People who share desks, or who alternate between sitting and standing, need to put one flat screen where they want it with one hand and have it stay there. They need a monitor arm that fixes to an ordinary desk without drilling, or uses a cable hole that is already there, and leaves the desktop free. One arm must suit the whole range of office screens. The user sets it once for the screen's weight, with a simple hand tool. It works in dry, heated offices, and the screen's cables must follow it without hanging loose.

We are a maker of office and furniture fittings. We have pressing, laser cutting, tube bending, welding, light-alloy and zinc casting, plastics moulding, turning, milling, painting and assembly. Regular suppliers cover extrusions, springs, bearings, fasteners, forgings, powder-metal parts, rubber and plating.

| Need | Target or limit |
|---|---|
| Volume | 200,000 a year |
| Screen | 2 to 9 kg, centre of mass up to 30 mm from its mounting face |
| Screen fixing | VESA 75 and 100 mm squares, M4 |
| Reach, desk fixing to screen | at least 450 mm |
| Height of screen's centre above desk | 120 to 320 mm or wider |
| Tilt | at least 70° up, 20° down |
| Turn | at least 75° to each side; upright or landscape |
| Hand force, 160 mm from screen's centre | at most 50 N |
| Desk edge | 10 to 80 mm thick, at most 65 mm free depth beneath |
| Desk hole | 10 to 50 mm across |
| Cables | two, up to 7 mm thick |
| Life | 20,000 height changes |
| Mass, all fittings, no screen | at most 3.5 kg |
| Factory cost | at most €25 |

## Design

**What 9 kg does at half a metre**

The heaviest screen weighs 88 N. With the reach I end up with, 510 mm, and its centre of mass 30 mm further out, it puts 88 × 0.54 = 48 N m on the base, before the arm's own weight. The hand may use only 50 N. That rules out a post with a sliding collar, because the user would lift all 88 N at every change. The weight has to be balanced, and the balance has to be adjustable from 2 to 9 kg.

**A lift that keeps the screen upright**

A single lifting arm would tip the screen as it rises. Two parallel links between an elbow and a knuckle keep its angle. I make them 222 mm between pivots, with the two pivots at each end 23.9 mm apart. They swing from 33° below level, where the links' edges meet, to 37° above, where the upper link lands on the knuckle. That is 222 × (0.545 + 0.602) = 255 mm of travel.

The rest of the reach comes from a rigid lower arm, 157 mm between its axes, which slopes up at 28°. A level one would lower everything by 157 × tan 28° = 83 mm, and the screen's centre would then stop at 278 mm, short of the 320 mm asked.

**Balancing two kilograms and nine**

With the links level, 9 kg asks for 88 × 0.222 = 19.5 N m and 2 kg for 4.4 N m, plus the head's weight. A coil spring is the obvious alternative to a gas strut. To lose only a fifth of 700 N over the 31.5 mm it works through, it needs a rate of 4.4 N/mm. In 3.5 mm wire on a 14.5 mm mean diameter that takes about 110 turns, nearly 390 mm when solid. It won't go into a 222 mm link. A gas strut with an 8 mm rod and 40 mm stroke will.

The strut pushes between a nut in the elbow and a bracket 165 mm along the upper link. The user can't change its gas, so I change its lever. An M5 screw, turned by a hex key from above, moves the nut from 8.5 to 27.5 mm below the upper pivot in about 24 turns. At the low end 700 N × 27.5 mm gives 19.2 N m, and the rise in gas force as the strut is compressed has to supply the remainder. At the high end it gives about 6 N m, slightly too much for 2 kg.

Friction must hold that difference. Three of the four pivot axes are through pins with disc springs, about 700 N each. With a coefficient of 0.1 and a 5 mm mean radius, 3 × 2 × 700 × 0.1 × 0.005 = 2.1 N m. The fourth axis, at the lower rear, lies in the nut's path, so it gets two short studs. PTFE-lined bushes in all eight ears are there for the 20,000 cycles.

At the ends of travel the strut measures 149.8 and 181.3 mm, against 145 mm closed and 185 mm extended, so it never bottoms.

**Links, elbow and lower arm**

At the lowest position the links are only 14.5 mm apart, and the lower one carries 88 N × 137 mm / 14.5 mm = 830 N. Turning the head sideways adds a twist of 88 × 0.097 = 8.6 N m, which bends the ears. Both links are S355 channels from progressive dies. The upper is 1.52 mm thick. In 1.9 mm sheet the lower link's long rear ears might reach about 325 MPa locally against a yield of 355, so that link is 2.5 mm thick. This brings bending down to 325 × (1.9 / 2.5)² = 188 MPa, for some 60 g. Castings would need trimming and drilling as well, and the cost limit decides for pressings.

The base, lower arm, elbow, knuckle and swivel block have bosses, pockets and curved outsides, so at this volume they are pressure die castings in A380, with walls near 3 mm and draft. Only seats and holes are machined. Zinc would cast as well but weigh about two and a half times as much for the same walls, and the mass limit is better spent elsewhere.

With the elbow turned aside, the lower arm carries 88 × 0.383 = 34 N m as twist. It is open underneath for cables, so five zigzag ribs brace the channel, the last running into the upper hub. An ABS cover closes it.

The base and elbow swivels run on acetal sleeves. Under 34 N m the elbow sleeve sees about 6 × 34,000 / (30 × 31.5²) = 7 MPa, which acetal takes at hand speed: it yields near 65 MPa, and creep costs its 1.5 mm wall about 0.01 mm. Ball bearings would spend money on smoothness that I'd then have to brake. A nylon-tipped screw in a groove gives drag and stops each joint lifting off. The elbow's post is aluminium tube, locked by a set screw.

**The head: three movements, three settings**

A ball joint would be compact, but one clamping force would then set tilt, swivel and rotation alike. Tilt must hold 88 × 0.065 = 5.7 N m; the others need far less. So I separate them.

The block swivels on an upright bolt under about 1 kN of spring force. A pressed steel yoke tilts on the block under about 2 kN, against glass-filled nylon washers: 2 × 2,000 × 0.2 × 0.009 = 7.2 N m. The steel screen plate turns on a rivet, with two disc springs and a nylon friction disc. Its top holes are keyholes and open slots, so the user can hang the screen on started screws.

**Holding on to the desk**

A 6.35 mm steel bracket is screwed into the base, and a steel jaw carries an M10 clamp screw. With one jaw position the 90 mm thread would cover 10 to 80 mm with under 3 mm to spare, so the jaw has two positions, 40 mm apart. The screw stands 34 mm inside the desk's edge. At 24 mm, 9 kg swung out behind the desk would need 88 × 0.513 / 0.024 = 1.9 kN, which with the arm's own weight is all that the knob gives. The knob is a 56 mm bar, which keeps the depth under the desk to 65 mm. At 4 N m it gives about 4 / (0.2 × 0.010) = 2 kN.

For heavy screens a 5 mm hex key reaches the screw's end through the knob, and 6 N m gives 3 kN. That puts 3,000 × 33.5 / (56 × 6.35² / 6) = 267 MPa in the jaw and 3,000 × 39.8 / (60.8 × 6.35² / 6) = 292 MPa in the bracket's leg, across its spare holes, against a yield of 355. But an oiled screw, with a factor of 0.15 for 0.2, would give 4 kN and 389 MPa in the leg, so before release jaw and bracket need thicker plate.

For a desk hole, the clamp comes off, the lower arm is lifted off for the moment, and an M8 coach bolt drops through the hollow base spigot to an 80 × 45 mm plate and a wing nut. A small notch in the base's nose is closed by an ABS blank.

**Trim, bought parts and assembly**

The shroud is ABS and hooks into the upper link. A polypropylene holder under the lower link takes cables through a 5.5 mm slit between springy fingers. The link's 2.5 mm steel is too thick for the tapping screws used elsewhere, so two M3 screws in tapped holes hold it. A printed PVC label on the back of the screen plate, between the screen's upper screws, says to raise the arm to its upper stop before the screen comes off. Strut, disc springs, pivot bushes, weld nuts, label and standard fasteners are bought.

The bracket, jaw and clamp screw go on the base first. The lower arm gets its sleeves and cover, drops on the spigot and is retained by its brake screw. The strut, nut and bracket are riveted into the upper link; a jig holds the strut compressed while the adjusting screw is staked and the pivots go in. Knuckle, lower link, studs and shroud follow. The lifting arm then drops into the lower arm, and the finished head is bolted to the knuckle.

**Check against the brief**

- *Volume:* not shown yet. All the large pieces come from dies or moulds; cycle times must give the tools and assembly places for 200,000 a year.
- *Screen, 2 to 9 kg:* narrowly missed at the light end. I estimate that the strut alone balances 2.4 to 9.3 kg with the arm level; 2 kg stays put only by pivot friction. At the ends of the travel 9 kg is out of balance by 2 N m or more, about all that the pivots hold. To be tested. The three pins need stronger disc springs, sized from the strut's measured curve; each further N m adds up to 6 N at the hand.
- *Screen fixing:* met, 4.5 mm holes and slots for M4 on both squares.
- *Reach:* met, 510 mm with the links level and 465 mm at the top of the travel, where it is least.
- *Height:* met, 107 to 361 mm with the screen upright, though a tall screen reaches the desk before the lowest point.
- *Tilt:* met, 85° up and 30° down, but the full range needs the arm raised.
- *Turn:* met, 90° each way at the head; the plate turns all round, also with the arm raised.
- *Hand force:* missed for tilt. Set for 9 kg, tilting back against the load takes (7.2 + 5.7) / 0.16 = 81 N. A torsion spring at the tilt bolt must take 3 N m, so that half the friction holds: (3.6 + 2.7) / 0.16 = 39 N. Room for it has to be found in the head. I estimate 25 to 40 N for the lift with the pivot springs as drawn. The stronger ones may add 10 N, which is about 1.8 N m of friction; whether that holds 9 kg, and what the throttled strut adds, is to be tested.
- *Desk edge:* met for size, 10 to 90 mm thick and 65 mm deep, the very limit; the grip with a heavy screen behind the desk is a weak spot, below.
- *Desk hole:* met for size, 10 to 60 mm. With 9 kg swung to the rear the bolt needs (88 × 0.511 + 17 × 0.24) / 0.029 = 1.7 kN, or 2.7 N m on the wing nut; if fingers can't give that, it must become a hex nut.
- *Cables:* met for size, as two 7 mm cables fit side by side in the holder's 24 mm; the push-in force is to be tested.
- *Life:* to be tested, on one strut throughout.
- *Dry, heated offices:* met for rust by paint, plating and blackening. Ten degrees more add 10 / 293 = 3% to the strut's force, which the stronger pivot springs must hold too.
- *Mass:* estimated at about 3.1 kg with all loose parts; to be weighed.
- *Cost:* not costed; bought parts and process times must be priced against the €25. Pressed links, plastic sleeves and one riveted-in strut serve it.

Some weak spots remain. With 9 kg swung out behind the desk, the clamp screw needs 88 × 0.513 / 0.034 = 1.3 kN, or 88 × 0.517 / 0.030 = 1.5 kN where the jaw's upright holds a thick desk 4 mm off. The arm's own weight adds about 17 × 0.25 / 0.030 = 0.14 kN. The knob's 2 kN leaves little over, so the instructions must ask for the hex key, pulled with no more than 75 N at 80 mm, and must keep heavy screens over the desk. The lower link's ears need a load test. Without a screen the arm springs up to an unbuffered stop, which needs a rubber pad. The label tells the user to raise it to that stop before the screen comes off, and the strut is throttled on the way out, to slow the arm if someone forgets. How far it can be throttled within the hand force is to be tested. The strut can't be replaced, the tilt caps must be prised off to reach the tilt bolt, and no stop keeps the base and elbow swivels from winding up the cables; each must get one, within a turn.

The stronger pivot springs and the torsion spring at the tilt bolt are not yet in the model that follows, and I won't release it without them: the brief needs both.

design.py (build123d, millimetres) builds the pieces and their assembly, and ends with product, the parts list, where each made piece names the folder of its shop programs. Its other words: bodies: what moves as one, the first standing still; joins: how the copies of a body hold; joints: a tree, each at 0 in the pose drawn; after: joints that move first; stops: copies that meet at the end of a range; loops: pins that close a linkage; couples: gears, screws, belts and cables; order: each copy with the way it comes from, and how far; show: about six seconds of the product at work; stands: false if it is held, hung or bolted down; mounted: what a wall, door or bench holds; beside: lies by the product; prop: only held or worked on; carries: the load of its use; yearly: how many are made in a year; spec: the ratings, loads, sizes and flows of such a product. Part 1 of 2:

FILE: design.py
"""Gas spring monitor arm: desk clamp, swivelling lower arm, parallelogram lift, tilting head."""
from functools import cache
from math import acos, asin, atan2, cos, degrees, hypot, radians, sin, tan

from build123d import *


DRAFT = 1.5
ABOVE, BELOW = (Align.CENTER, Align.CENTER, Align.MIN), (Align.CENTER, Align.CENTER, Align.MAX)
STOCK = 0.5  # left on cast seats for the cutter
PILOT, TAPPING_HOLE = (3.1, 8.2), 3.8  # holes for the 3.5 mm tapping screws: in the castings, clearance

# Base: origin on its swivel axis, in the desk's top
PAD_T, BASE_WALL = 1, 3
BASE_NOSE, BASE_REAR, BASE_HALF, BASE_CORNER = -73, 36, 47, (-67, 39)
BASE_CROWN = [(-76, 13), (-54, 20.5), (-28, 23.5), (5, 22), (38, 19.5)]
BOSS_R, BOSS_TOP = 22.5, 41
PORT_HALF, PORT_TOP, PORT_SCREW, PORT_TAB = 14, 10, -52, (7.8, 9.8)
BASE_SCREWS = [(0, 19), (-19, 0), (0, -19)]
BASE_LEAD, BASE_TAP, BASE_SCREW_HOLE, JAW_HOLE = 4, (15.5, 18), 6.6, 6.6

# Swivels: socket diameter, spigot length from its shoulder, the screw's distance from the socket's mouth
BASE_SWIVEL, ELBOW_SWIVEL, POST_SOCKET = (37, 36, 17), (33, 33, 15), (30, 20, 6.5)
POST_BORE, POST_PLAY, SET_SCREW_L = 23.8, 0.04, 6  # the post is locked in the elbow and turns in the lower arm
BRAKE_D, BRAKE_L, BRAKE_TIP, BRAKE_BOSS = 6, 6, (4, 1.5), (6.2, 24)  # on the far side of the lower arm
SLEEVE_WALL, SLEEVE_FLANGE, SLEEVE_PLAY, SLEEVE_KEY, SEAT_TAPER, GROOVE_W, GROOVE_DEEP = 1.5, 1, 0.1, (1.4, 3), 0.55, 5, 1

# Desk clamp, drawn shut on a 25 mm desk; the jaw's two places take 10 to 90 mm on a ledge of 50, and the knob turns below the leg
CLAMP_T, CLAMP_R, CLAMP_HALF, CLAMP_TOP, CLAMP_FRONT, CLAMP_LEG = 6.35, 11, 37, 10.7, -31, 95
JAW_DEPTH, JAW_STEP, JAW_LEG, JAW_SCREW_Z, JAW_SCREW_Y, JAW_HALF, JAW_FRONT = 67, 40, 35, 25, 15, 28, -22
CLAMP_X, DESK_T, THREAD_L, TIP_D, TIP_HEAD = -7, 25, 90, 6, (9, 1.6)
WELD_NUTS = {8: (14, 6.5, 10.5, 0.9), 10: (17, 8, 12.5, 1.15)}  # DIN 929: flats, height, pilot and its height
DISC_L, DISC_W, DISC_T, DISC_DEEP, DISC_PLAY = 40, 30, 3.04, 2.5, 0.3
KNOB_SPAN, KNOB_W, KNOB_H, KNOB_COVER, KNOB_HEX = 56, 20, 16, 3, (14, 6)
KEY_SOCKET, KEY_HOLE = (5, 5), 7  # a hex key reaches the screw's end through the knob

# In place of the clamp, a coach bolt drops through the base and a desk hole of 10 to 60 mm to a plate and wing nut
GROMMET_L, GROMMET_NECK, GROMMET_FLOOR, GROMMET_PLATE, GROMMET_HOLE = 150, 8.8, 4, (80, 45, 4.76), 9

# Lower arm: heights of its sloping lines are taken on the base's axis
ARM_L, ARM_SLOPE, ARM_TOP, ARM_SEAM, ARM_EDGE, ARM_WALL = 157, 28, 116.5, 87.5, 78, 3.5
ARM_R, ARM_TAPER, ARM_DRAFT, ARM_CREASE, ARM_BEVEL, ARM_ROUND, ARM_CHEEK, ARM_NOTCH = 21.9, 4.5, 0.6, 103.5, 2.2, 2.5, -23, -43
HUB_R, HUB_SWELL, HUB_BOTTOM, HUB_BELLY, HUB_TOP = 22, 0.3, 163, 181, 195
COVER_BOTTOM, COVER_WALL, COVER_GAP, ARM_RIB, RIB_PITCH = 63, 2, 0.25, -44, 22
COVER_SCREWS = (ARM_RIB - RIB_PITCH, ARM_RIB - 3 * RIB_PITCH)
HUB_RIB, HUB_FILLET = (14 - ARM_L, 10), 2  # where the last rib ends in the hub; the round between hub and side walls

# Elbow and parallelogram: the pivots' places are in the elbow's frame, origin on its axis at the seam
LINK_L, RISE, RISE_MAX = 222, -31.4, 37
UPPER_PIVOT, PIVOT_STEP = (-24, 40), (-8, -22.5)
ELBOW_R, ELBOW_LEAN, ELBOW_NOSE_R, ELBOW_FLOOR, PIVOT_HALF = 22.5, 5.5, 15, 1.5, 14
LINK_T, EAR_R, REAR_EAR_R, LINK_WEB = 1.52, 7.25, 8.5, 10.5
LINK_PLAY = 0.15  # a side, for the bushed links to go on; tightening a pin draws the ears in onto the casting
LOWER_WEB, LOWER_ENDS = (13.5, 8.2), (17, 9)  # at the rear and the front pivot: depth of the web, where it begins
LOWER_T, LOWER_RELIEF, EAR_ROOT_R = 2.5, 6.2, 2  # the lower link's long rear ears bend sideways when the head is swivelled
UPPER_ENDS = (12.5, 4)
PIVOT_D, PIVOT_PLAY, BUSH_D, BUSH_FLANGE, BUSH_L = 7, 0.06, 8, (12, 0.5), 2
PIVOT_SPRING = (14, 7.2, 0.8, 0.9)  # disc springs: outside, bore, thickness, height as fitted
PIVOT_HEAD = (10, 2.4, 4, 2.4)  # heads: across, high, key, depth of the socket
PIVOT_SHANK, PIVOT_THREAD, SLEEVE_NUT_L, SLEEVE_NUT_TAP = 13, (5, 0.8, 10), 19, (11.5, 13.5)  # threads: diameter, pitch, length
STUD_HEAD, STUD_D, STUD_L, STUD_END_PLAY = (10, 2), 6, 6.2, 0.2  # the strut's nut passes between the two lower rear studs
LINK_HALF, LOWER_HALF = (PIVOT_HALF + LINK_PLAY + BUSH_FLANGE[1] + t for t in (LINK_T, LOWER_T))

# Balance: a 700 N strut whose rear pin stands 8.5 to 27.5 below the upper pivot carries 2 to 9 kg;
# the pin's lead ahead of that pivot evens out the rise of the strut's force
OFFSET, OFFSET_MIN, OFFSET_MAX = 12, 8.5, 27.5
ADJUSTER_D, ADJUSTER_PITCH, ADJUSTER_X, ADJUSTER_SEAT, ADJUSTER_HOLE, THRUST_T = 5, 0.8, -8, 6.5, (5.8, 11), 1
ADJUSTER_HEAD, ADJUSTER_TAIL, ADJUSTER_SET, ADJUSTER_PLAY, RETAINER = (9.5, 3, 3, 2), 3.5, (5.5, 1.4), 0.3, (3.7, 11, 0.8)
NUT_PIN_X, NUT_PIN_D, NUT_BACK, NUT_W, NUT_H, POCKET_W = -2.2, 5, 8.2, 9, 8, 14.2
STRUT_AT, STRUT_OUT, STRUT_STROKE, TUBE_END = 165, 185, 40, 102
BRACKET_T, BRACKET_R, BRACKET_GAP, BRACKET_ENDS, BRACKET_RIVETS = 1.9, 1.5, 13, (-29, 8.5), (-23, -13)
RIVET_HOLE, STRUT_HOLE, NUT_PIN_HOLE = 4.1, 8.1, 5.03

# Shroud, in the upper link's frame: rows are place, height of the shoulder, height of the crown
SHROUD_ROWS = [(-236, 2, 19.5), (-172, 6, 23), (-108, 9, 24.5), (-44, 7, 24), (20, 3, 21)]
SHROUD_HALF, SHROUD_FLAT, SHROUD_WALL, SHROUD_HEM = 22.4, 9, 2.3, -36
SHROUD_SKIRT, SHROUD_DECK = [(-8, -30), (-115, -23.5)], [(-219, 14.5), (-203, 25), (-190, 30), (-60, 30), (-34, 17), (-9, 15.5)]
SHROUD_BOSS = (11.3, 0.8)  # radius, and how far it stands proud round each pivot
CLIPS, CLIP_Y, CLIP_W, CLIP_BARB, CLIP_PLAY, CLIP_SLOT, SHROUD_RIBS = (-199, -62), 6.5, 6, 0.55, 0.15, 2.4, (-166, -72)

# Cable holder, in the lower link's frame
HOLDER_X, HOLDER_PITCH, HOLDER_HALF, HOLDER_DEEP, HOLDER_WALL, HOLDER_PLATE, SCALLOP_W = -130, 25, 14, 19.5, 2, 9, 16
HOLDER_SLIT, HOLDER_THROAT, HOLDER_LEAD, HOLDER_CURL = 5.5, 12.5, 15, 4.5  # the fingers turn in to a V
HOLDER_SCREWS = (HOLDER_X - HOLDER_PITCH, HOLDER_X + HOLDER_PITCH)
HOLDER_THREAD, HOLDER_HOLE = 3, 3.4  # tapped in the lower link, clearance in the holder

# Head: knuckle and block have their origin on the upright swivel bolt, yoke and plate on the tilt bolt
KNUCKLE_PIVOT, KNUCKLE_R, KNUCKLE_H, FORK_GAP, HEEL_L, BOLT_SEAT, BOLT_SINK = (40, 8.5), 13, 38, 18, 16, 21.2, 6.5
TILT_X, TILT, TILT_RANGE, TONGUE_R, DRUM_R, TONGUE_FLAT = -32.5, 2, (-30, 85), 11, 15, 14.5
FRICTION_D, FRICTION_T, BOLT_HOLE, FORK_PLAY = 22, 1, 8.2, 0.3
YOKE_OPEN = 0.5  # degrees: the legs stand open for the block to slide in, and the tilt bolt draws them in
TONGUE_BORE, DRUM_BORE, HEAD_SPRING = 10.5, 15.8, (20, 8.2, 1, 1.25)
SWIVEL_HEAD, SWIVEL_SHANK, SWIVEL_THREAD, SWIVEL_RELIEF = (14, 3.2, 5, 2.8), (7.95, 23.5), (8, 1.25, 11), (8.5, 1.5)
RING_FLATS, RING_T, RING_PLAY = 16.5, 4, 0.2
YOKE_T, YOKE_R, YOKE_FRONT, YOKE_HALF, YOKE_END_R, YOKE_SHOULDER = 3.04, 3, -25, 11.5, 10.5, 14.8
CAP_R, CAP_HALF, CAP_WALL, CAP_BRIDGE, DOME_R, DOME_H = 17.5, 24, 2, -13, 12.5, 9.5
HOOK_X, HOOK_Y, HOOK_W, HOOK_T, HOOK_L, HOOK_BARB = -16, CAP_R - CAP_WALL - 0.15, 3.6, 1.3, 8, 0.7
GUIDE_X, GUIDE_L, GUIDE_LEAD, PRY_NOTCH = -20.9, 8, (0.9, 3.5), (2.4, 1.2, 0.8)
PLATE_W, PLATE_T, DISH_D, DISH_DEEP, SPACER_T, VESA = 115, 2.28, 84, 5, 2.5, (75, 100)  # VESA MIS-D, M4
LABEL, LABEL_Y = (50, 11, 0.2), 50.5  # on the back of the plate's rim, between the keyholes
RIVET_D, RIVET_HEAD, RIVET_TAIL, RIVET_SET = 8, (15, 2.2), 6, (9, 2.2)
SCREEN_W, SCREEN_TOP, SCREEN_BOTTOM, SCREEN_EDGE, SCREEN_BULGE = 550, 160, -170, 11, 34

TONGUE_H, YOKE_GAP = FORK_GAP - 2 * FRICTION_T, 2 * (KNUCKLE_R + FRICTION_T)
DESK = DESK_T + DISC_DEEP + DISC_T + THREAD_L + KNOB_H - KNOB_COVER  # the desk's top above the lowest end of the clamp
RISE_MIN = degrees(atan2(-PIVOT_STEP[0], -PIVOT_STEP[1]) - acos(2 * EAR_R / hypot(*PIVOT_STEP)))  # the links' edges meet
ELBOW_PIVOTS, KNUCKLE_PIVOTS = ([(x, z), (x + PIVOT_STEP[0], z + PIVOT_STEP[1])] for x, z in (UPPER_PIVOT, KNUCKLE_PIVOT))
LOWER_SKEW = degrees(asin((LOWER_WEB[0] - LOWER_WEB[1]) / LINK_L))


def slope(angle):
    return tan(radians(angle))


def polar(radius, angle, centre=(0, 0)):
    return centre[0] + radius * cos(radians(angle)), centre[1] + radius * sin(radians(angle))


def outline(*corners):
    """A flat face through corners (x, y) or (x, y, radius)."""
    area = sum(a[0] * b[1] - a[1] * b[0] for a, b in zip(corners, corners[1:] + corners[:1]))
    face = Face(Wire.make_polygon([c[:2] for c in corners][::1 if area > 0 else -1]))
    for x, y, radius in (c for c in corners if len(c) == 3):
        face = face.fillet_2d(radius, [face.vertices().sort_by_distance((x, y, 0))[0]])
    return face


def turned(*corners):
    """A solid of revolution about z through corners (r, z)."""
    return Solid.revolve(Plane.XZ * outline(*corners), 360, Axis.Z)


def taper(radius, z0, z1, draft=DRAFT):
    """A drafted round that has this radius at z0 and narrows toward z1."""
    return turned((0, z0), (radius, z0), (radius - abs(z1 - z0) * slope(draft), z1), (0, z1))


def slab(profile, half, draft=0):
    """A side profile (x, z) drawn out to both sides of the middle plane."""
    with BuildPart() as part:
        with BuildSketch(Plane.XZ):
            add(profile)
        extrude(amount=half, taper=draft)
        mirror(about=Plane.XZ)
    return part.part


def rib(start, end, width, z0, z1):
    """A drafted rib that has this width at its free edge z0."""
    way = Vector(*end) - Vector(*start)
    root = width / 2 + abs(z1 - z0) * slope(DRAFT)
    return Solid.extrude(Plane(start, x_dir=(-way.Y, way.X, 0), z_dir=way) * outline((-width / 2, z0), (width / 2, z0), (root, z1), (-root, z1)), way)


def cross_hole(x, z, diameter, length=100):
    return Solid.make_cylinder(diameter / 2, length, Plane((x, -length / 2, z), z_dir=(0, 1, 0)))


def channel(side, half, web, t, r, start=-300):
    """A bent U whose web's outside lies at height web from x = start on, and whose flanges have the profile side."""
    way = 1 if side.bounding_box().center().Y > web else -1
    far = web + way * 60
    with BuildPart() as part:
        with BuildSketch(Plane.YZ.offset(start)):
            add(outline((-half, far), (-half, web, r + t), (half, web, r + t), (half, far)))
            add(outline((t - half, far), (t - half, web + way * t, r), (half - t, web + way * t, r), (half - t, far)), mode=Mode.SUBTRACT)
        extrude(amount=50 - start)
        with Locations((start - 20, half - t / 2, web), (start - 20, t / 2 - half, web)):
            Box(40, t, 120)
        add(slab(side, half + 1), mode=Mode.INTERSECT)
    return part.part


def bolt_profile(head, *steps):
    """A head on z = 0, and below it steps (diameter, length) or (diameter, length, chamfer)."""
    points, z = [(0, head[1]), (head[0] / 2, head[1], 0.55 * head[1]), (head[0] / 2, 0)], 0
    for d, length, *lead in steps:
        c = sum(lead)
        points += [(d / 2, z), (d / 2, z - length + c), (d / 2 - c, z - length)]
        z -= length
    return list(dict.fromkeys([*points, (0, z)]))


def rolled(d, pitch, length):
    """The steps of a rolled thread: its run-out, then the thread."""
    return (d - 0.65 * pitch, pitch), (d, length - pitch)


def socket_bolt(head, *steps):
    with BuildPart() as bolt:
        add(turned(*bolt_profile(head, *steps)))
        with BuildSketch(Plane.XY.offset(head[1])):
            RegularPolygon(head[2] / 2, 6, major_radius=False)
        extrude(amount=-head[3], mode=Mode.SUBTRACT)
    return bolt.part


def top_hat(bore, outside, length, flange, t):
    """The flange lies on z = 0, the bush goes down from it."""
    return turned((bore / 2, t), (flange / 2, t), (flange / 2, 0), (outside / 2, 0), (outside / 2, 0.3 - length), (outside / 2 - 0.3, -length), (bore / 2, -length))


# ---------------------------------------------------------------- swivels

def socket_r(swivel, z, lean=SEAT_TAPER):
    """Socket, sleeve and spigot share one slight taper; z counts from the socket's mouth."""
    return swivel[0] / 2 - z * slope(lean)


def spigot_r(swivel, z):
    """z counts from the shoulder."""
    return socket_r(swivel, z - SLEEVE_FLANGE) - SLEEVE_WALL - SLEEVE_PLAY


def groove(swivel):
    """The brake screw's groove: the height of its lower edge, and its radius."""
    start = SLEEVE_FLANGE + swivel[2] - GROOVE_W / 2
    return start, round(spigot_r(swivel, start) - GROOVE_DEEP, 1)


def cast_spigot(swivel):
    return taper(spigot_r(swivel, 0) + 0.6, 0, swivel[1], 1)


def spigot_cut(swivel):
    """What the cutters take from a cast spigot: shoulder, seat, retaining groove and lead-in."""
    (z, r), top, seat = groove(swivel), swivel[1], lambda z: (spigot_r(swivel, z), z)
    return turned(seat(0), (25, 0), (25, top), (spigot_r(swivel, top) - 0.8, top), seat(top - 0.8), seat(z + GROOVE_W), (r, z + GROOVE_W), (r, z), seat(z))


def socket_cut(swivel, lean=SEAT_TAPER):
    """What the cutters take from a cast socket: face, lead-in and seat."""
    return turned((0, -1), (25, -1), (25, 0), (swivel[0] / 2 + 0.5, 0), *[(socket_r(swivel, z, lean), z) for z in (0.5, swivel[1])], (0, swivel[1]))


def cast_socket(swivel, depth):
    """With a notch for the sleeve's key."""
    return taper(swivel[0] / 2 - STOCK, -STOCK, depth, 1) + Pos(0, -swivel[0] / 2) * taper(SLEEVE_KEY[0] + 0.2, -STOCK, SLEEVE_KEY[1] + 0.5, 3)


def side_hole(swivel, d, side):
    return Solid.make_cylinder(d / 2, 15, Plane((0, side * 12, swivel[2]), z_dir=(0, side, 0)))


def make_sleeve(swivel):
    """It wedges in its socket's taper; the key sets its slot over the brake screw."""
    top, under, half = swivel[1] - SLEEVE_FLANGE - 0.5, -SLEEVE_FLANGE, BRAKE_D / 2 + 0.5
    outside, bore = ([(socket_r(swivel, z) - less, z) for z in heights] for less, heights in ((0, (0, top)), (SLEEVE_WALL, (top, under))))
    with BuildPart() as sleeve:
        add(turned((HUB_R - 0.5, under), (HUB_R - 0.5, 0), *outside, *bore))
        add(Pos(0, -swivel[0] / 2) * taper(SLEEVE_KEY[0], 0, SLEEVE_KEY[1], 3))
        with BuildSketch(Plane.XZ):
            add(outline((-half, swivel[2] - half), (half, swivel[2] - half), (half + 0.6, top), (-half - 0.6, top)))
        extrude(amount=-HUB_R, mode=Mode.SUBTRACT)
    return sleeve.part


def make_base_sleeve():
    return make_sleeve(BASE_SWIVEL)


def make_elbow_sleeve():
    return make_sleeve(ELBOW_SWIVEL)


def make_elbow_post():
    """The origin is the elbow's seam; z points down, along the spigot."""
    r, bore, seat = (POST_SOCKET[0] - POST_PLAY) / 2, POST_BORE / 2, POST_SOCKET[1]
    with BuildPart() as post:
        add(turned((bore, -seat), (r - 0.4, -seat), (r, 0.4 - seat), (r, ELBOW_SWIVEL[1]), (bore, ELBOW_SWIVEL[1])))
        add(spigot_cut(ELBOW_SWIVEL), mode=Mode.SUBTRACT)
    return post.part


# ---------------------------------------------------------------- base and clamp

def base_plan(inset=0):
    (x, y), half = BASE_CORNER, BASE_HALF - inset
    with BuildSketch() as plan:
        with BuildLine():
            Polyline((0, -half), (BASE_REAR - inset, -half), (BASE_REAR - inset, half), (0, half))
            TangentArc((0, half), (x + inset, y - inset), tangent=(-1, 0))
            ThreePointArc((x + inset, y - inset), (BASE_NOSE + inset, 0), (x + inset, inset - y))
            TangentArc((0, -half), (x + inset, inset - y), tangent=(-1, 0))
        make_face()
        fillet([v for v in plan.vertices() if abs(v.X) > 1], 6 - inset)
    return plan.sketch


@cache
def base_foot(inset=0):
    crown = [(x, z - inset) for x, z in BASE_CROWN]
    with BuildPart() as foot:
        with BuildSketch(Plane.XY.offset(PAD_T)):
            add(base_plan(inset))
        extrude(amount=26)
        draft(foot.faces().filter_by(Plane.XY, reverse=True), Plane.XY.offset(PAD_T), 2)
        with BuildSketch(Plane.XZ.offset(-50)):
            with BuildLine():
                Spline(crown)
                Polyline(crown[0], (crown[0][0], 0), (crown[-1][0], 0), crown[-1])
            make_face()
        extrude(amount=100, mode=Mode.INTERSECT)
        fillet(foot.faces().sort_by(Axis.Z)[-1].edges(), 2.2 - inset / 3)
    return foot.part


def base_notches():
    """For the clamp bracket at the rear and the port blank in the nose."""
    return [rib((BASE_REAR - 5, 0), (BASE_REAR + 4, 0), 2 * CLAMP_HALF + 1, CLAMP_TOP, 0), rib((BASE_NOSE - 4, 0), (BASE_NOSE + 6, 0), 2 * PORT_HALF, PORT_TOP, 0)]


def grommet_seat():
    """The spigot is a cup, whose floor takes the coach bolt's head and square neck."""
    bore, top = spigot_r(BASE_SWIVEL, 0) - 3.7, BOSS_TOP + BASE_SWIVEL[1]
    with BuildPart() as seat:
        add(turned((0, BOSS_TOP), (bore - 0.9, BOSS_TOP, 1.5), (bore, top), (0, top)))
        with BuildSketch(Plane.XY.offset(BOSS_TOP - GROMMET_FLOOR)):
            RectangleRounded(GROMMET_NECK, GROMMET_NECK, 0.6)
        extrude(amount=GROMMET_FLOOR, taper=-3)
    return seat.part

def make_base(machined=True):
    shoulder, ring = BOSS_TOP + STOCK, BOSS_R + 3.5
    with BuildPart() as room:
        add(base_foot(BASE_WALL))
        add(taper(ring + 0.5, 25, CLAMP_TOP), mode=Mode.SUBTRACT)
        for side in (1, -1):
            add(rib((-75, side * 22), (-36, side * 14), 2.2, PAD_T, 25), mode=Mode.SUBTRACT)
            add(rib((-36, side * 14), (-20, side * 10), 2.2, CLAMP_TOP, 25), mode=Mode.SUBTRACT)
            add(rib((15, side * 17), (40, side * 26), 2.2, CLAMP_TOP, 25), mode=Mode.SUBTRACT)
        add(rib((-36, -50), (-36, 50), 2.6, PAD_T, 25), mode=Mode.SUBTRACT)
        add(rib((0, -50), (0, 50), 3.2, CLAMP_TOP, 25), mode=Mode.SUBTRACT)
        add(Pos(PORT_SCREW, 0) * taper(3.9, 25, PORT_TAB[1], 1), mode=Mode.SUBTRACT)
        add(turned((0, PAD_T), (ring - 2.5, PAD_T), (ring - 3.2, 22), (BOSS_R - 3, BOSS_TOP - GROMMET_FLOOR, 2), (0, BOSS_TOP - GROMMET_FLOOR)))
        for x, y in BASE_SCREWS:
            add(Pos(x, y) * taper(5.7, BOSS_TOP, CLAMP_TOP, 1), mode=Mode.SUBTRACT)
            add(rib((x, y), (1.4 * x, 1.4 * y), 9, CLAMP_TOP, BOSS_TOP), mode=Mode.SUBTRACT)
            add(Pos(x, y, CLAMP_TOP) * turned((0, 0), (3.5, 0), (3.25, BASE_LEAD), (2.25, BASE_LEAD), (1.85, 24), (0, 24)))
    with BuildPart() as base:
        add(base_foot())
        add(turned((0, 15), (ring + 1.3, 15), (BOSS_R, shoulder), (0, shoulder)))
        fillet([e for e in base.edges() if 17 < e.bounding_box().min.Z and e.bounding_box().max.Z < 25 and all(ring - 1 < hypot(*tuple(e @ t)[:2]) < ring + 1 for t in (0, 0.5, 1))], 6)
        add(Pos(0, 0, BOSS_TOP) * cast_spigot(BASE_SWIVEL))
        add(room.part, mode=Mode.SUBTRACT)
        add([*base_notches(), grommet_seat()], mode=Mode.SUBTRACT)
        if machined:
            add(Pos(0, 0, BOSS_TOP) * spigot_cut(BASE_SWIVEL), mode=Mode.SUBTRACT)
            for x, y in BASE_SCREWS:
                add(Pos(x, y, CLAMP_TOP) * blind_hole(6, BASE_TAP[0], 5, BASE_TAP[1]), mode=Mode.SUBTRACT)
            add(Pos(PORT_SCREW, 0, PORT_TAB[1]) * blind_hole(*PILOT), mode=Mode.SUBTRACT)
    return base.part


def blind_hole(d, depth, drill=None, drill_depth=None):
    """A drilled hole along +z with its point; a tapped one has the thread's diameter to depth."""
    r, end = (drill or d) / 2, drill_depth or depth
    step = [(r, depth), (r, end)] if drill else []
    return turned((0, 0), (d / 2, 0), (d / 2, depth), *step, (0, end + r * slope(31)))


def make_port_blank():
    half = PORT_HALF - 0.2
    with BuildPart() as blank:
        add(base_foot())
        add(base_foot(2), mode=Mode.SUBTRACT)
        add(rib((BASE_NOSE - 1, 0), (BASE_NOSE + 6, 0), 2 * half, PORT_TOP - 0.2, 0), mode=Mode.INTERSECT)
        add(Pos(BASE_NOSE, 0) * taper(0.9, PORT_TOP, 0, 2), mode=Mode.SUBTRACT)
        with BuildSketch(Plane.XY.offset(PORT_TAB[0])):
            add(outline((BASE_NOSE + 1.8, -7), (PORT_SCREW + 5, -5, 4), (PORT_SCREW + 5, 5, 4), (BASE_NOSE + 1.8, 7)))
            with Locations((PORT_SCREW, 0)):
                Circle(TAPPING_HOLE / 2, mode=Mode.SUBTRACT)
        extrude(amount=PORT_TAB[1] - PORT_TAB[0])
    return blank.part


def make_desk_pad():
    half = CLAMP_HALF + 1
    with BuildPart() as pad:
        with BuildSketch():
            add(base_plan(0.5))
            add(outline((CLAMP_FRONT - 2, -half, 4), (45, -half), (45, half), (CLAMP_FRONT - 2, half, 4)), mode=Mode.SUBTRACT)
            add(outline((BASE_REAR - 7, -50), (45, -50), (45, 50), (BASE_REAR - 7, 50)), mode=Mode.SUBTRACT)
        extrude(amount=PAD_T)
    return pad.part


def angle_bracket(plan, leg, corner, way):
    """An L of clamp plate: plan is its level arm, leg (y, z) its upright; corner (x, z) is the outside; way 1 points the leg up."""
    (x, z), t = corner, CLAMP_T
    with BuildPart() as part:
        with BuildSketch(Plane.XZ):
            add(outline((x - 90, z), (x, z, CLAMP_R + t), (x, z + way * 150), (x - t, z + way * 150), (x - t, z + way * t, CLAMP_R), (x - 90, z + way * t)))
        extrude(amount=50, both=True)
        with BuildSketch():
            add(plan)
        extrude(amount=160, both=True, mode=Mode.INTERSECT)
        with BuildSketch(Plane.YZ):
            add(leg)
        extrude(amount=100, both=True, mode=Mode.INTERSECT)
    return part.part


def clamp_bracket_faces():
    h = CLAMP_HALF
    return (outline((CLAMP_FRONT, -16, 10), (12, -h, 10), (50, -h), (50, h), (12, h, 10), (CLAMP_FRONT, 16, 10)), outline((-h, 20), (-h, -CLAMP_LEG, 10), (h, -CLAMP_LEG, 10), (h, 20)))


JAW_HOLES = [(y, JAW_SCREW_Z - JAW_DEPTH - k * JAW_STEP) for k in range(2) for y in (-JAW_SCREW_Y, JAW_SCREW_Y)]


def make_clamp_bracket():
    with BuildPart() as bracket:
        add(angle_bracket(*clamp_bracket_faces(), (BASE_REAR, CLAMP_TOP), -1))
        with Locations(*BASE_SCREWS):
            Cylinder(BASE_SCREW_HOLE / 2, 30, mode=Mode.SUBTRACT)
        with BuildSketch(Plane.YZ):
            with Locations(*JAW_HOLES):
                Circle(JAW_HOLE / 2)
        extrude(amount=50, mode=Mode.SUBTRACT)
    return bracket.part


def clamp_jaw_faces():
    h = JAW_HALF
    return (outline((JAW_FRONT, -h, 8), (50, -h), (50, h), (JAW_FRONT, h, 8)), outline((-h, -20), (h, -20), (h, JAW_LEG, 6), (-h, JAW_LEG, 6)))


def weld_nut_hole(d):
    return WELD_NUTS[d][2] + 0.1


def make_clamp_jaw():
    with BuildPart() as jaw:
        add(angle_bracket(*clamp_jaw_faces(), (BASE_REAR - CLAMP_T, -CLAMP_T), 1))
        with Locations((CLAMP_X, 0)):
            Cylinder(weld_nut_hole(10) / 2, 30, mode=Mode.SUBTRACT)
        with BuildSketch(Plane.YZ):
            with Locations((-JAW_SCREW_Y, JAW_SCREW_Z), (JAW_SCREW_Y, JAW_SCREW_Z)):
                Circle(3)
        extrude(amount=50, mode=Mode.SUBTRACT)
    return jaw.part


def make_clamp_screw(staked=True):
    """M10; the origin is the shoulder that lifts the disc."""
    neck, (d, h), core = DISC_T + DISC_PLAY, TIP_HEAD, (10 - 0.65 * 1.5) / 2
    tip = [(TIP_D / 2, neck), (d / 2, neck), (d / 2, neck + h), (0, neck + h)] if staked else [(TIP_D / 2, top := neck + h * (d / TIP_D) ** 2), (0, top)]
    with BuildPart() as screw:
        add(turned((0, -THREAD_L), (core, -THREAD_L), (core, 2 - THREAD_L), (5, 2 - THREAD_L), (5, 0), (TIP_D / 2, 0), *tip))
        with BuildSketch(Plane.XY.offset(-THREAD_L)):
            RegularPolygon(KNOB_HEX[0] / 2, 6, major_radius=False)
        extrude(amount=-KNOB_HEX[1])
        with BuildSketch(Plane.XY.offset(-THREAD_L - KNOB_HEX[1])):
            RegularPolygon(KEY_SOCKET[0] / 2, 6, major_radius=False)
        extrude(amount=KEY_SOCKET[1], mode=Mode.SUBTRACT)
    return screw.part


def make_knob():
    """A bar that lies in the palm, cored from below."""
    under, tip, half = Plane.XY.offset(KNOB_COVER - KNOB_H), KNOB_SPAN / 2 - KNOB_COVER, KNOB_W / 2 - KNOB_COVER
    with BuildPart() as knob:
        with BuildSketch(under):
            SlotOverall(KNOB_SPAN, KNOB_W)
        extrude(amount=KNOB_H, taper=1)
        fillet(knob.faces().sort_by(Axis.Z)[-1].edges(), 2.5)
        with BuildSketch(under):
            add(outline((11.5, 0), (7.5, -half, 1), (tip, -half, half - 0.5), (tip, half, half - 0.5), (7.5, half, 1)))
            mirror(about=Plane.YZ)
        extrude(amount=KNOB_H - KNOB_COVER, taper=1, mode=Mode.SUBTRACT)
        with BuildSketch(under):
            RegularPolygon(half, 6, major_radius=False)
        extrude(amount=KNOB_H - KNOB_HEX[1] - 2 * KNOB_COVER, taper=1, mode=Mode.SUBTRACT)
        Cylinder(KEY_HOLE / 2, KNOB_H - KNOB_COVER, align=BELOW, mode=Mode.SUBTRACT)
        add(Pos(0, 0, THREAD_L) * make_clamp_screw(), mode=Mode.SUBTRACT)
    return knob.part


def dish(inner, outer, rim, deep, t, r):
    """A pressed dish, flat inside inner on z = 0, whose rim lies deep higher from outer on."""
    shift = t * tan(atan2(deep, outer - inner) / 2)
    return turned((0, 0), (inner, 0, r + t), (outer, deep, r), (rim, deep), (rim, deep + t), (outer - shift, deep + t, r + t), (inner - shift, t, r), (0, t))


def disc_form():
    return dish(6.5, 11.5, DISC_L, DISC_DEEP, DISC_T, 5)


def disc_outline():
    return outline(*[(a * DISC_W / 2, b * DISC_L / 2, DISC_W / 2 - 1) for a, b in ((-1, -1), (1, -1), (1, 1), (-1, 1))])


def make_pressure_disc():
    with BuildPart() as disc:
        add(disc_form())
        with BuildSketch():
            add(disc_outline())
            Circle((TIP_D + DISC_PLAY) / 2, mode=Mode.SUBTRACT)
        extrude(amount=10, both=True, mode=Mode.INTERSECT)
    return disc.part


def make_grommet_plate():
    with BuildPart() as plate:
        with BuildSketch():
            RectangleRounded(*GROMMET_PLATE[:2], 15)
            Circle(GROMMET_HOLE / 2, mode=Mode.SUBTRACT)
        extrude(amount=GROMMET_PLATE[2])
    return plate.part


# ---------------------------------------------------------------- lower arm

ARM_FOOT = BOSS_TOP + SLEEVE_FLANGE
FOOT_MOUTH, HUB_MOUTH = Pos(0, 0, ARM_FOOT), Pos(-ARM_L, 0, HUB_TOP) * Rot(0, 180, 0)
SOCKETS = [(FOOT_MOUTH, BASE_SWIVEL), (HUB_MOUTH, ELBOW_SWIVEL)]


def on_arm(x, height):
    return x, height - x * slope(ARM_SLOPE)


def arm_half(x, z):
    return ARM_R + (z - ARM_FOOT) * slope(ARM_DRAFT) + ARM_TAPER * x / ARM_L


def under_arm_line(height):
    return slab(outline(on_arm(-200, height), (-200, 0), (40, 0), on_arm(40, height)), 40)


def arm_trough(ends, closed, opened, inset, lean, radius):
    """A loft along the arm, with rounded corners at height closed; its sides lean out toward height opened."""
    with BuildPart() as trough:
        for x in ends:
            z0, z1 = on_arm(x, closed)[1], on_arm(x, opened)[1]
            wide = arm_half(*on_arm(x, ARM_SEAM)) - inset
            y0, y1 = wide - abs(closed - ARM_SEAM) * slope(lean), wide + abs(opened - ARM_SEAM) * slope(lean)
            with BuildSketch(Plane.YZ.offset(x)):
                add(outline((-y1, z1), (-y0, z0, radius), (y0, z0, radius), (y1, z1)))
        loft(ruled=True)
    return trough.part


def cover_seat(x):
    return on_arm(x, ARM_SEAM - 1)[1]


def hub_core():
    return HUB_MOUTH * cast_socket(ELBOW_SWIVEL, HUB_TOP - HUB_BOTTOM)


def arm_blank(height, inset=0):
    """The arm's plan, from its foot up to one of the sloping lines."""
    with BuildPart() as blank:
        with BuildSketch(Plane((0, 0, 210), x_dir=(1, 0, 0), z_dir=(0, 0, -1))):
            r, lean = arm_half(0, 210) - inset, degrees(asin(ARM_TAPER / ARM_L))
            near, far = polar(r, 90 + lean), polar(r - ARM_TAPER, 90 + lean, (-ARM_L, 0))
            with BuildLine():
                ThreePointArc((near[0], -near[1]), (r, 0), near)
                Polyline(near, far, (far[0], -far[1]), (near[0], -near[1]))
            make_face()
        extrude(amount=210 - ARM_FOOT + STOCK, taper=ARM_DRAFT)
        add(under_arm_line(height), mode=Mode.INTERSECT)
    return blank.part


def sloping_face(part):
    return part.faces().filter_by(Plane.XY.rotated((0, ARM_SLOPE, 0)))[0]


def make_lower_arm(machined=True):
    foot, roof = ARM_FOOT - STOCK, ARM_TOP - ARM_WALL / cos(radians(ARM_SLOPE))
    neck = taper(arm_half(0, 135), 135, foot, ARM_DRAFT)
    hub = Pos(-ARM_L, 0) * turned((0, HUB_BOTTOM), (HUB_R - 2.2, HUB_BOTTOM), (HUB_R + HUB_SWELL, HUB_BELLY), (HUB_R, HUB_TOP + STOCK), (0, HUB_TOP + STOCK))
    knee = (ARM_SEAM - HUB_BOTTOM) / slope(ARM_SLOPE)
    with BuildPart() as room:
        add(arm_trough((-13, 14 - ARM_L), roof, 60, ARM_WALL - 0.5, 1, 3.5))
        split(bisect_by=Plane((15 - ARM_L, 0, HUB_BOTTOM), z_dir=(1, 0, -slope(DRAFT))))
        fillet(room.faces().sort_by(Axis.X)[0].edges().sort_by(Axis.Z)[1:], HUB_FILLET)
        add([neck, Pos(-ARM_L, 0) * taper(HUB_R - 1.8, HUB_TOP, HUB_BOTTOM, 1)], mode=Mode.SUBTRACT)
        add(rib((-12, -30), (-12, 30), 3, 60, 140), mode=Mode.SUBTRACT)
        with BuildPart(mode=Mode.SUBTRACT):  # zigzag ribs take the twist of the open channel, and the last leads it into the hub
            for k in range(5):
                x, side = ARM_RIB - k * RIB_PITCH, (-1) ** k
                start, width = ((x - 15, side * 22), 2.6) if k < 4 else (HUB_RIB, ARM_WALL)
                add(rib(start, (x + 15, -side * 22), width, on_arm(x + 15, ARM_SEAM + 3)[1], 200))
            add(rib((18 - ARM_L, -1), (23 - ARM_L, -1), 2.6, HUB_BOTTOM - 3, 200))  # blunts the die's wedge between that rib and the hub
            add(under_arm_line(ARM_SEAM + 3), mode=Mode.SUBTRACT)
    with BuildPart() as arm:
        add(body := arm_blank(ARM_CREASE))
        loft([sloping_face(body), sloping_face(arm_blank(ARM_TOP, ARM_BEVEL))], ruled=True)  # the bevelled shoulder
        fillet([e for e in sloping_face(arm.part).edges() if e.center().X > 5 - ARM_L], ARM_ROUND)
        add(slab(outline((-180, HUB_BOTTOM), (knee, HUB_BOTTOM), on_arm(ARM_NOTCH - 0.3, ARM_SEAM), on_arm(ARM_NOTCH, ARM_EDGE), on_arm(ARM_CHEEK - 0.4, ARM_EDGE),
                         (ARM_CHEEK, 75), (-6, 67), (-5.3, 30), (-180, 30)), 30) - neck, mode=Mode.SUBTRACT)
        split(bisect_by=Plane.XY.offset(HUB_TOP - 1), keep=Keep.BOTTOM)
        add([hub, Plane((0, 0, ARM_FOOT + BASE_SWIVEL[2]), z_dir=(0, 1, 0)) * taper(BRAKE_BOSS[0], 19, BRAKE_BOSS[1], 5)])
        add(room.part, mode=Mode.SUBTRACT)
        add([Pos(x, 0) * taper(4.1, cover_seat(x) + 32, cover_seat(x), 1) & under_arm_line(roof + 1) for x in COVER_SCREWS])
        add(FOOT_MOUTH * cast_socket(BASE_SWIVEL, 83) & under_arm_line(roof), mode=Mode.SUBTRACT)
        add(hub_core(), mode=Mode.SUBTRACT)
        if machined:
            for mouth, swivel in SOCKETS:
                add([mouth * socket_cut(swivel), mouth * side_hole(swivel, BRAKE_D, 1)], mode=Mode.SUBTRACT)
            for x in COVER_SCREWS:
                add(Pos(x, 0, cover_seat(x)) * blind_hole(*PILOT), mode=Mode.SUBTRACT)
    return arm.part


def cover_room():
    with BuildPart() as room:
        add(arm_trough((-35, -160), COVER_BOTTOM + COVER_WALL / cos(radians(ARM_SLOPE)), ARM_SEAM + 8, COVER_WALL, 4, 6))
        for x in COVER_SCREWS:  # screw wells
            add(Pos(x, 0) * taper(6.6, cover_seat(x) - 35, cover_seat(x)), mode=Mode.SUBTRACT)
    return room.part


def make_cable_cover():
    seam, rear = ARM_SEAM - COVER_GAP, ARM_NOTCH - 1
    top = HUB_BOTTOM - COVER_GAP
    with BuildPart() as cover:
        add(arm_trough((-38, -157), COVER_BOTTOM, ARM_SEAM + 2, 0, 4, 8))
        add(slab(outline((-154, top), ((seam - top) / slope(ARM_SLOPE), top), on_arm(rear, seam), on_arm(rear - 0.2, ARM_EDGE - 1), on_arm(-56.5, COVER_BOTTOM - 1),
                         on_arm(-133.5, COVER_BOTTOM - 1), on_arm(-140, ARM_EDGE - 1), on_arm(-152.5, ARM_EDGE - 1)), 30), mode=Mode.INTERSECT)
        for x in COVER_SCREWS:
            add(Pos(x, 0) * taper(5.9, cover_seat(x) - 10, cover_seat(x)))
        add(cover_room(), mode=Mode.SUBTRACT)
        for x in COVER_SCREWS:
            add(Pos(x, 0) * taper(4.8, cover_seat(x) - 35, cover_seat(x) - COVER_WALL), mode=Mode.SUBTRACT)
            with Locations((x, 0, cover_seat(x))):
                Cylinder(TAPPING_HOLE / 2, 10, mode=Mode.SUBTRACT)
    return cover.part


# ---------------------------------------------------------------- elbow and lifting arm

def elbow_back(inset=0):
    """The side profile that rounds the elbow's nose and slopes its back."""
    (x, z), r = UPPER_PIVOT, ELBOW_NOSE_R - inset
    with BuildSketch() as profile:
        with BuildLine():
            nose = CenterArc((x, z), r, 180, -119)
            back = TangentArc(nose @ 1, (24 - inset * 1.3, 12.5), tangent=nose % 1)
            Polyline(back @ 1, (24 - inset * 1.3, -5), (x - r, -5), nose @ 0)
        make_face()
    return profile.sketch


def nut_pocket():
    """Its roof and its floor stop the nut; ahead of the pin both open out for the strut's fork."""
    (x, z), half, pin = UPPER_PIVOT, POCKET_W / 2, UPPER_PIVOT[0] + NUT_PIN_X
    back, top, floor = pin + NUT_BACK, z - OFFSET_MIN + NUT_H / 2, z - OFFSET_MAX - NUT_H / 2
    eave, sill = (pin + 0.5, top + 0.2), (pin - 1, floor - 0.15)
    lip = polar(11, 205, sill)
    with BuildPart() as pocket:
        with BuildSketch(Plane.YZ.offset(back)):
            Rectangle(2 * half, 200)
        extrude(amount=-40, taper=-DRAFT)
        add(slab(outline((back, floor), (back, top), eave, polar(40, 139.5, eave), (-60, 0), (lip[0], 0), lip, sill), 20), mode=Mode.INTERSECT)
        with BuildSketch(Plane.YZ.offset(x - 6)):  # a bridge for the screw's seat
            add(outline((-4.3, z + 3.1, 0.5), (4.3, z + 3.1, 0.5), (4.3, 90), (-4.3, 90)))
        extrude(amount=-24, taper=DRAFT, mode=Mode.SUBTRACT)
    return pocket.part


def nose_cores():
    """From each side: a curved pocket round the upper pivot, deeper over its crown, and the pivot's hole."""
    with BuildPart() as cores:
        for start, span, width, floor in ((-20, 160, 5.6, 9.8), (48, 18, 4.8, 2)):
            with BuildSketch(Plane.XZ.offset(PIVOT_HALF)):
                SlotArc(Edge.make_circle(8.8, Plane(UPPER_PIVOT), start, start + span), width)
            extrude(amount=floor - PIVOT_HALF, taper=2)
        add(Plane((UPPER_PIVOT[0], 0, UPPER_PIVOT[1]), z_dir=(0, -1, 0)) * taper(PIVOT_D / 2 - 0.35, PIVOT_HALF, 0, 2))
        mirror(about=Plane.XZ)
    return cores.part


def adjuster_core():
    return Pos(UPPER_PIVOT[0] + ADJUSTER_X, 0, UPPER_PIVOT[1]) * taper(ADJUSTER_HOLE[1] / 2 - 0.2, ELBOW_NOSE_R, ADJUSTER_SEAT + STOCK, 2)


def make_elbow(machined=True):
    x, z = UPPER_PIVOT
    with BuildPart() as elbow:
        add(taper(ELBOW_R, -STOCK, 60, ELBOW_LEAN))
        add(slab(outline((x - 20, ELBOW_FLOOR), (-8, ELBOW_FLOOR), (-8, 60), (x - 20, 60)), PIVOT_HALF, DRAFT))
        add(slab(elbow_back(), 24, DRAFT), mode=Mode.INTERSECT)
        add(taper(POST_SOCKET[0] / 2 - STOCK + 0.1, -STOCK, 55, 1.3) & slab(elbow_back(3.2), 24), mode=Mode.SUBTRACT)
        add([nut_pocket(), nose_cores(), adjuster_core()], mode=Mode.SUBTRACT)
        if machined:
            add([socket_cut(POST_SOCKET, 0), side_hole(POST_SOCKET, 5, -1)], mode=Mode.SUBTRACT)
            bore, seat = (d / 2 for d in ADJUSTER_HOLE)
            add(Pos(x + ADJUSTER_X, 0, z + ADJUSTER_SEAT) * turned((0, -50), (bore, -50), (bore, 0), (seat, 0), (seat, 10), (0, 10)), mode=Mode.SUBTRACT)
            add([cross_hole(*place, d) for place, d in zip(ELBOW_PIVOTS, (PIVOT_D, STUD_D))], mode=Mode.SUBTRACT)
    return elbow.part


def upper_link_side():
    rear, front, top = -UPPER_ENDS[0], UPPER_ENDS[1] - LINK_L, LINK_WEB + LINK_T
    with BuildSketch() as side:
        with Locations((-LINK_L / 2, 0)):
            SlotCenterToCenter(LINK_L, 2 * EAR_R)
        Circle(REAR_EAR_R)  # this ear takes the strut's force too
        add(outline((front, 0), (rear, 0), (rear, top + 1), (front, top + 1)))
        fillet([v for v in side.vertices() if abs(v.Y - EAR_R) < 0.01 and -LINK_L + 1 < v.X < -1], 1)
    return side.sketch


CLIP_SLOTS = [(x, side * (CLIP_Y + 0.05 - CLIP_SLOT / 2)) for x in CLIPS for side in (1, -1)]

def make_upper_link():
    with BuildPart() as link:
        add(channel(upper_link_side(), LINK_HALF, LINK_WEB + LINK_T, LINK_T, LINK_T))
        for x in (0, -LINK_L):
            add(cross_hole(x, 0, BUSH_D), mode=Mode.SUBTRACT)
        with BuildSketch():
            with Locations(*CLIP_SLOTS):
                SlotCenterToCenter(CLIP_W, CLIP_SLOT)
        extrude(amount=15, mode=Mode.SUBTRACT)
        with Locations(*[(x - STRUT_AT, 0) for x in BRACKET_RIVETS]):
            Cylinder(RIVET_HOLE / 2, 30, mode=Mode.SUBTRACT)
    return link.part

LOWER_PIVOTS = [(0, LOWER_WEB[0]), (-LINK_L * cos(radians(LOWER_SKEW)), LOWER_WEB[1])]


def lower_link_side():
    (x0, z0), (x1, z1) = LOWER_PIVOTS
    rear, front = x0 - LOWER_ENDS[0], x1 + LOWER_ENDS[1]
    with BuildSketch() as side:
        with Locations(((x0 + x1) / 2, (z0 + z1) / 2)):
            SlotCenterToCenter(LINK_L, 2 * EAR_R, rotation=LOWER_SKEW)
        add(outline((front, -1), (rear, -1), (rear, z0), (x1, z1), (x1, z1 - EAR_R + 1), (front, z1 - EAR_R + 1)))
        add(outline((x1 + 5, -1), (front, -1), (front, LOWER_RELIEF, 1), (x1 + 5, LOWER_RELIEF, 1)), mode=Mode.SUBTRACT)  # bend relief
        fillet(side.vertices().sort_by_distance((rear, z0 - EAR_R, 0))[0], EAR_ROOT_R)
    return side.sketch


def make_lower_link():
    """The origin lies on the outside of the web, under the rear pivot."""
    with BuildPart() as link:
        add(channel(lower_link_side(), LOWER_HALF, 0, LOWER_T, LOWER_T, LOWER_PIVOTS[1][0] + LOWER_ENDS[1]))
        for x, z in LOWER_PIVOTS:
            add(cross_hole(x, z, BUSH_D), mode=Mode.SUBTRACT)
        with Locations(*[(x, 0) for x in HOLDER_SCREWS]):
            Cylinder(HOLDER_THREAD / 2, 30, mode=Mode.SUBTRACT)
    return link.part


PIN_D, STUD_SHOULDER = PIVOT_D - PIVOT_PLAY, LOWER_HALF - PIVOT_HALF + STUD_END_PLAY
PIVOT_SCREW = (PIVOT_HEAD, (PIN_D, PIVOT_SHANK, 0.5), *rolled(*PIVOT_THREAD))
SLEEVE_NUT = (PIVOT_HEAD, (PIN_D, SLEEVE_NUT_L, 0.4))
PIVOT_STUD = (STUD_HEAD, (PIN_D, STUD_SHOULDER), (STUD_D + 0.04, STUD_L, 0.5))
ADJUSTER_L = UPPER_PIVOT[1] + ADJUSTER_SEAT - ELBOW_FLOOR + 2 * THRUST_T + ADJUSTER_PLAY


def make_pivot_screw():
    """With its sleeve nut it makes a through pin; they don't bottom, so a key sets the lift's friction."""
    return socket_bolt(*PIVOT_SCREW)


def make_sleeve_nut():
    with BuildPart() as nut:
        add(socket_bolt(*SLEEVE_NUT))
        add(Pos(0, 0, -SLEEVE_NUT_L) * blind_hole(PIVOT_THREAD[0], SLEEVE_NUT_TAP[0], 4.2, SLEEVE_NUT_TAP[1]), mode=Mode.SUBTRACT)
    return nut.part


def make_pivot_stud():
    """Its knurled end is pressed through the elbow's cheek, up to the shoulder."""
    with BuildPart() as stud:
        add(turned(*bolt_profile(*PIVOT_STUD)))
    return stud.part


def adjuster_steps(staked=True):
    (d, h), neck = ADJUSTER_SET, RETAINER[2]
    tail = [(ADJUSTER_TAIL, neck), (d, h)] if staked else [(ADJUSTER_TAIL, neck + h * (d / ADJUSTER_TAIL) ** 2)]
    return ADJUSTER_HEAD, *rolled(ADJUSTER_D, ADJUSTER_PITCH, ADJUSTER_L), *tail


def make_adjusting_screw(staked=True):
    """Its tail is staked over a washer under the elbow, so that it can't climb out."""
    return socket_bolt(*adjuster_steps(staked))


def strut_bracket_side():
    front, rear = BRACKET_ENDS
    return outline((front, LINK_WEB + 1), (front, 2, 2), (-12, 2, 4), (-8.5, -8.5, 6), (rear, -8.5, 8), (rear, LINK_WEB + 1))


def make_strut_bracket():
    with BuildPart() as bracket:
        add(channel(strut_bracket_side(), BRACKET_GAP / 2 + BRACKET_T, LINK_WEB, BRACKET_T, BRACKET_R))
        add(cross_hole(0, 0, STRUT_HOLE), mode=Mode.SUBTRACT)
        with Locations(*[(x, 0) for x in BRACKET_RIVETS]):
            Cylinder(RIVET_HOLE / 2, 30, mode=Mode.SUBTRACT)
    return bracket.part


def nut_profile():
    front, h = ADJUSTER_X - NUT_PIN_X - 4.2, NUT_H / 2
    return outline((front, -h, 1.5), (NUT_BACK, -h, 1), (NUT_BACK, h, 1), (front, h, 1.5))


def make_travelling_nut():
    with BuildPart() as nut:
        add(slab(nut_profile(), NUT_W / 2))
        add(cross_hole(0, 0, NUT_PIN_HOLE), mode=Mode.SUBTRACT)
        with Locations((ADJUSTER_X - NUT_PIN_X, 0)):
            Cylinder(ADJUSTER_D / 2, 30, mode=Mode.SUBTRACT)
    return nut.part


@cache
def shroud_hull(wall=0):
    with BuildPart() as hull:
        for x, shoulder, crown in SHROUD_ROWS:
            with BuildSketch(Plane.YZ.offset(x)):
                with BuildLine():
                    for s in (1, -1):
                        side = Line(*[(s * (SHROUD_HALF - wall - z * slope(1)), z) for z in (SHROUD_HEM, shoulder)])
                        TangentArc(side @ 1, (s * (SHROUD_FLAT - wall / 4), crown - wall), tangent=side % 1)
                    Line((wall / 4 - SHROUD_FLAT, crown - wall), (SHROUD_FLAT - wall / 4, crown - wall))
                    Line(side @ 0, (-(side @ 0).X, SHROUD_HEM))
                make_face()
        loft()
    return hull.part


def shroud_side():
    with BuildSketch() as side:
        with BuildLine():
            nose = CenterArc((-LINK_L, 0), 11.5, 275, -150)
            tail = CenterArc((0, 0), 15.5, 90, -128)
            Polyline(nose @ 1, *SHROUD_DECK, tail @ 0)
            Line(tail @ 1, SHROUD_SKIRT[0])
            ThreePointArc(*SHROUD_SKIRT, nose @ 0)
        make_face()
    return side.sketch


def shroud_room():
    """The inside, with the openings that knuckle and elbow swing through."""
    deck = [(x, z - SHROUD_WALL * 1.1) for x, z in SHROUD_DECK]
    with BuildPart() as room:
        add(shroud_hull(SHROUD_WALL))
        add(slab(outline((-240, -40), (-240, deck[0][1]), *deck, (25, deck[-1][1]), (25, -40)), 30), mode=Mode.INTERSECT)
        for ends, half in (((-236, -213), 17), ((-14, 20), 17), ((-34, -13), 12)):
            add(rib((ends[0], 0), (ends[1], 0), 2 * half, 32, 0))
    return room.part


def shroud_clips():
    """Four hooks stand on the upper link's web and catch under it."""
    y, barb, top, catch = CLIP_Y, CLIP_Y + CLIP_BARB, LINK_WEB + LINK_T, LINK_WEB - CLIP_PLAY
    section = outline((y - 1, 8), (y - 0.3, 8), (barb, catch - 0.4), (barb, catch), (y, catch), (y, top), (barb + 0.05, top), (barb + 0.2, 26), (y - 1.2, 26))
    with BuildPart() as clips:
        for x in CLIPS:
            add(Solid.extrude(Plane.YZ.offset(x - CLIP_W) * section, (2 * CLIP_W, 0, 0)) & rib((x, 0), (x, 10), CLIP_W - 0.3, 8, 26))
        mirror(about=Plane.XZ)
        for x in SHROUD_RIBS:
            add(rib((x, -12.5), (x, 12.5), 1.1, top, 26))
    return clips.part


def make_shroud():
    r, face = SHROUD_BOSS[0], SHROUD_HALF + SHROUD_BOSS[1]
    with BuildPart() as shroud:
        add(shroud_hull())
        for x in (0, -LINK_L):
            for side in (1, -1):
                add(Plane((x, 0, 0), z_dir=(0, side, 0)) * turned((0, 15), (r, 15), (r - 0.4, face, 1), (0, face)))
        add(slab(shroud_side(), 30), mode=Mode.INTERSECT)
        add(shroud_room() - shroud_clips(), mode=Mode.SUBTRACT)
        for x in (0, -LINK_L):
            for side in (1, -1):
                add(Plane((x, 0, 0), z_dir=(0, side, 0)) * turned((0, 18), (5.6, 18), (5.6, SHROUD_HALF - 1.3), (r - 2.5, face + 0.2), (0, face + 0.2)), mode=Mode.SUBTRACT)
    return shroud.part


def holder_trough(wall=0):
    """Its floor rises to a V in the middle; the inside cuts the V's tip off, which leaves the slit."""
    half, deep, r = HOLDER_HALF - wall, HOLDER_DEEP - wall, HOLDER_CURL - wall
    top = HOLDER_THROAT - (0 if wall else 2)
    lead = lambda depth: HOLDER_SLIT / 2 + wall / cos(radians(HOLDER_LEAD)) + (depth - HOLDER_THROAT) * slope(HOLDER_LEAD)
    with BuildPart() as trough:
        with BuildSketch(Plane.YZ):
            add(outline((0, 0), (half, 0), (half - 0.5, -deep, r), (lead(deep), -deep, r), (lead(top), -top), (0, -top)))
            mirror(about=Plane.YZ)
        extrude(amount=65, both=True)
    return trough.part


def holder_windows():
    """Under each cross plate the inside opens downward."""
    section = outline((-12, -HOLDER_WALL), (12, -HOLDER_WALL), (12.5, -30), (-12.5, -30))
    return [Pos(k * HOLDER_PITCH - HOLDER_PLATE / 2, 0) * Solid.extrude(Plane.YZ * section, (HOLDER_PLATE, 0, 0)) for k in (-1, 0, 1)]


def holder_side():
    tip, low = 1.5 * HOLDER_PITCH + (HOLDER_PITCH - SCALLOP_W) / 2, -HOLDER_DEEP - 1
    with BuildSketch() as side:
        add(outline((-60, 0), (-59, -5, 2), (1 - tip, low), (tip - 1, low), (tip + 5, -11, 12), (55, -5, 2), (55.5, 0)))
        for k in (-1, 0, 1):
            x, w = k * HOLDER_PITCH, SCALLOP_W / 2
            add(outline((x - w - 1, low), (x - w + 0.5, -5, w - 0.6), (x + w - 0.5, -5, w - 0.6), (x + w + 1, low)), mode=Mode.SUBTRACT)
    return side.sketch
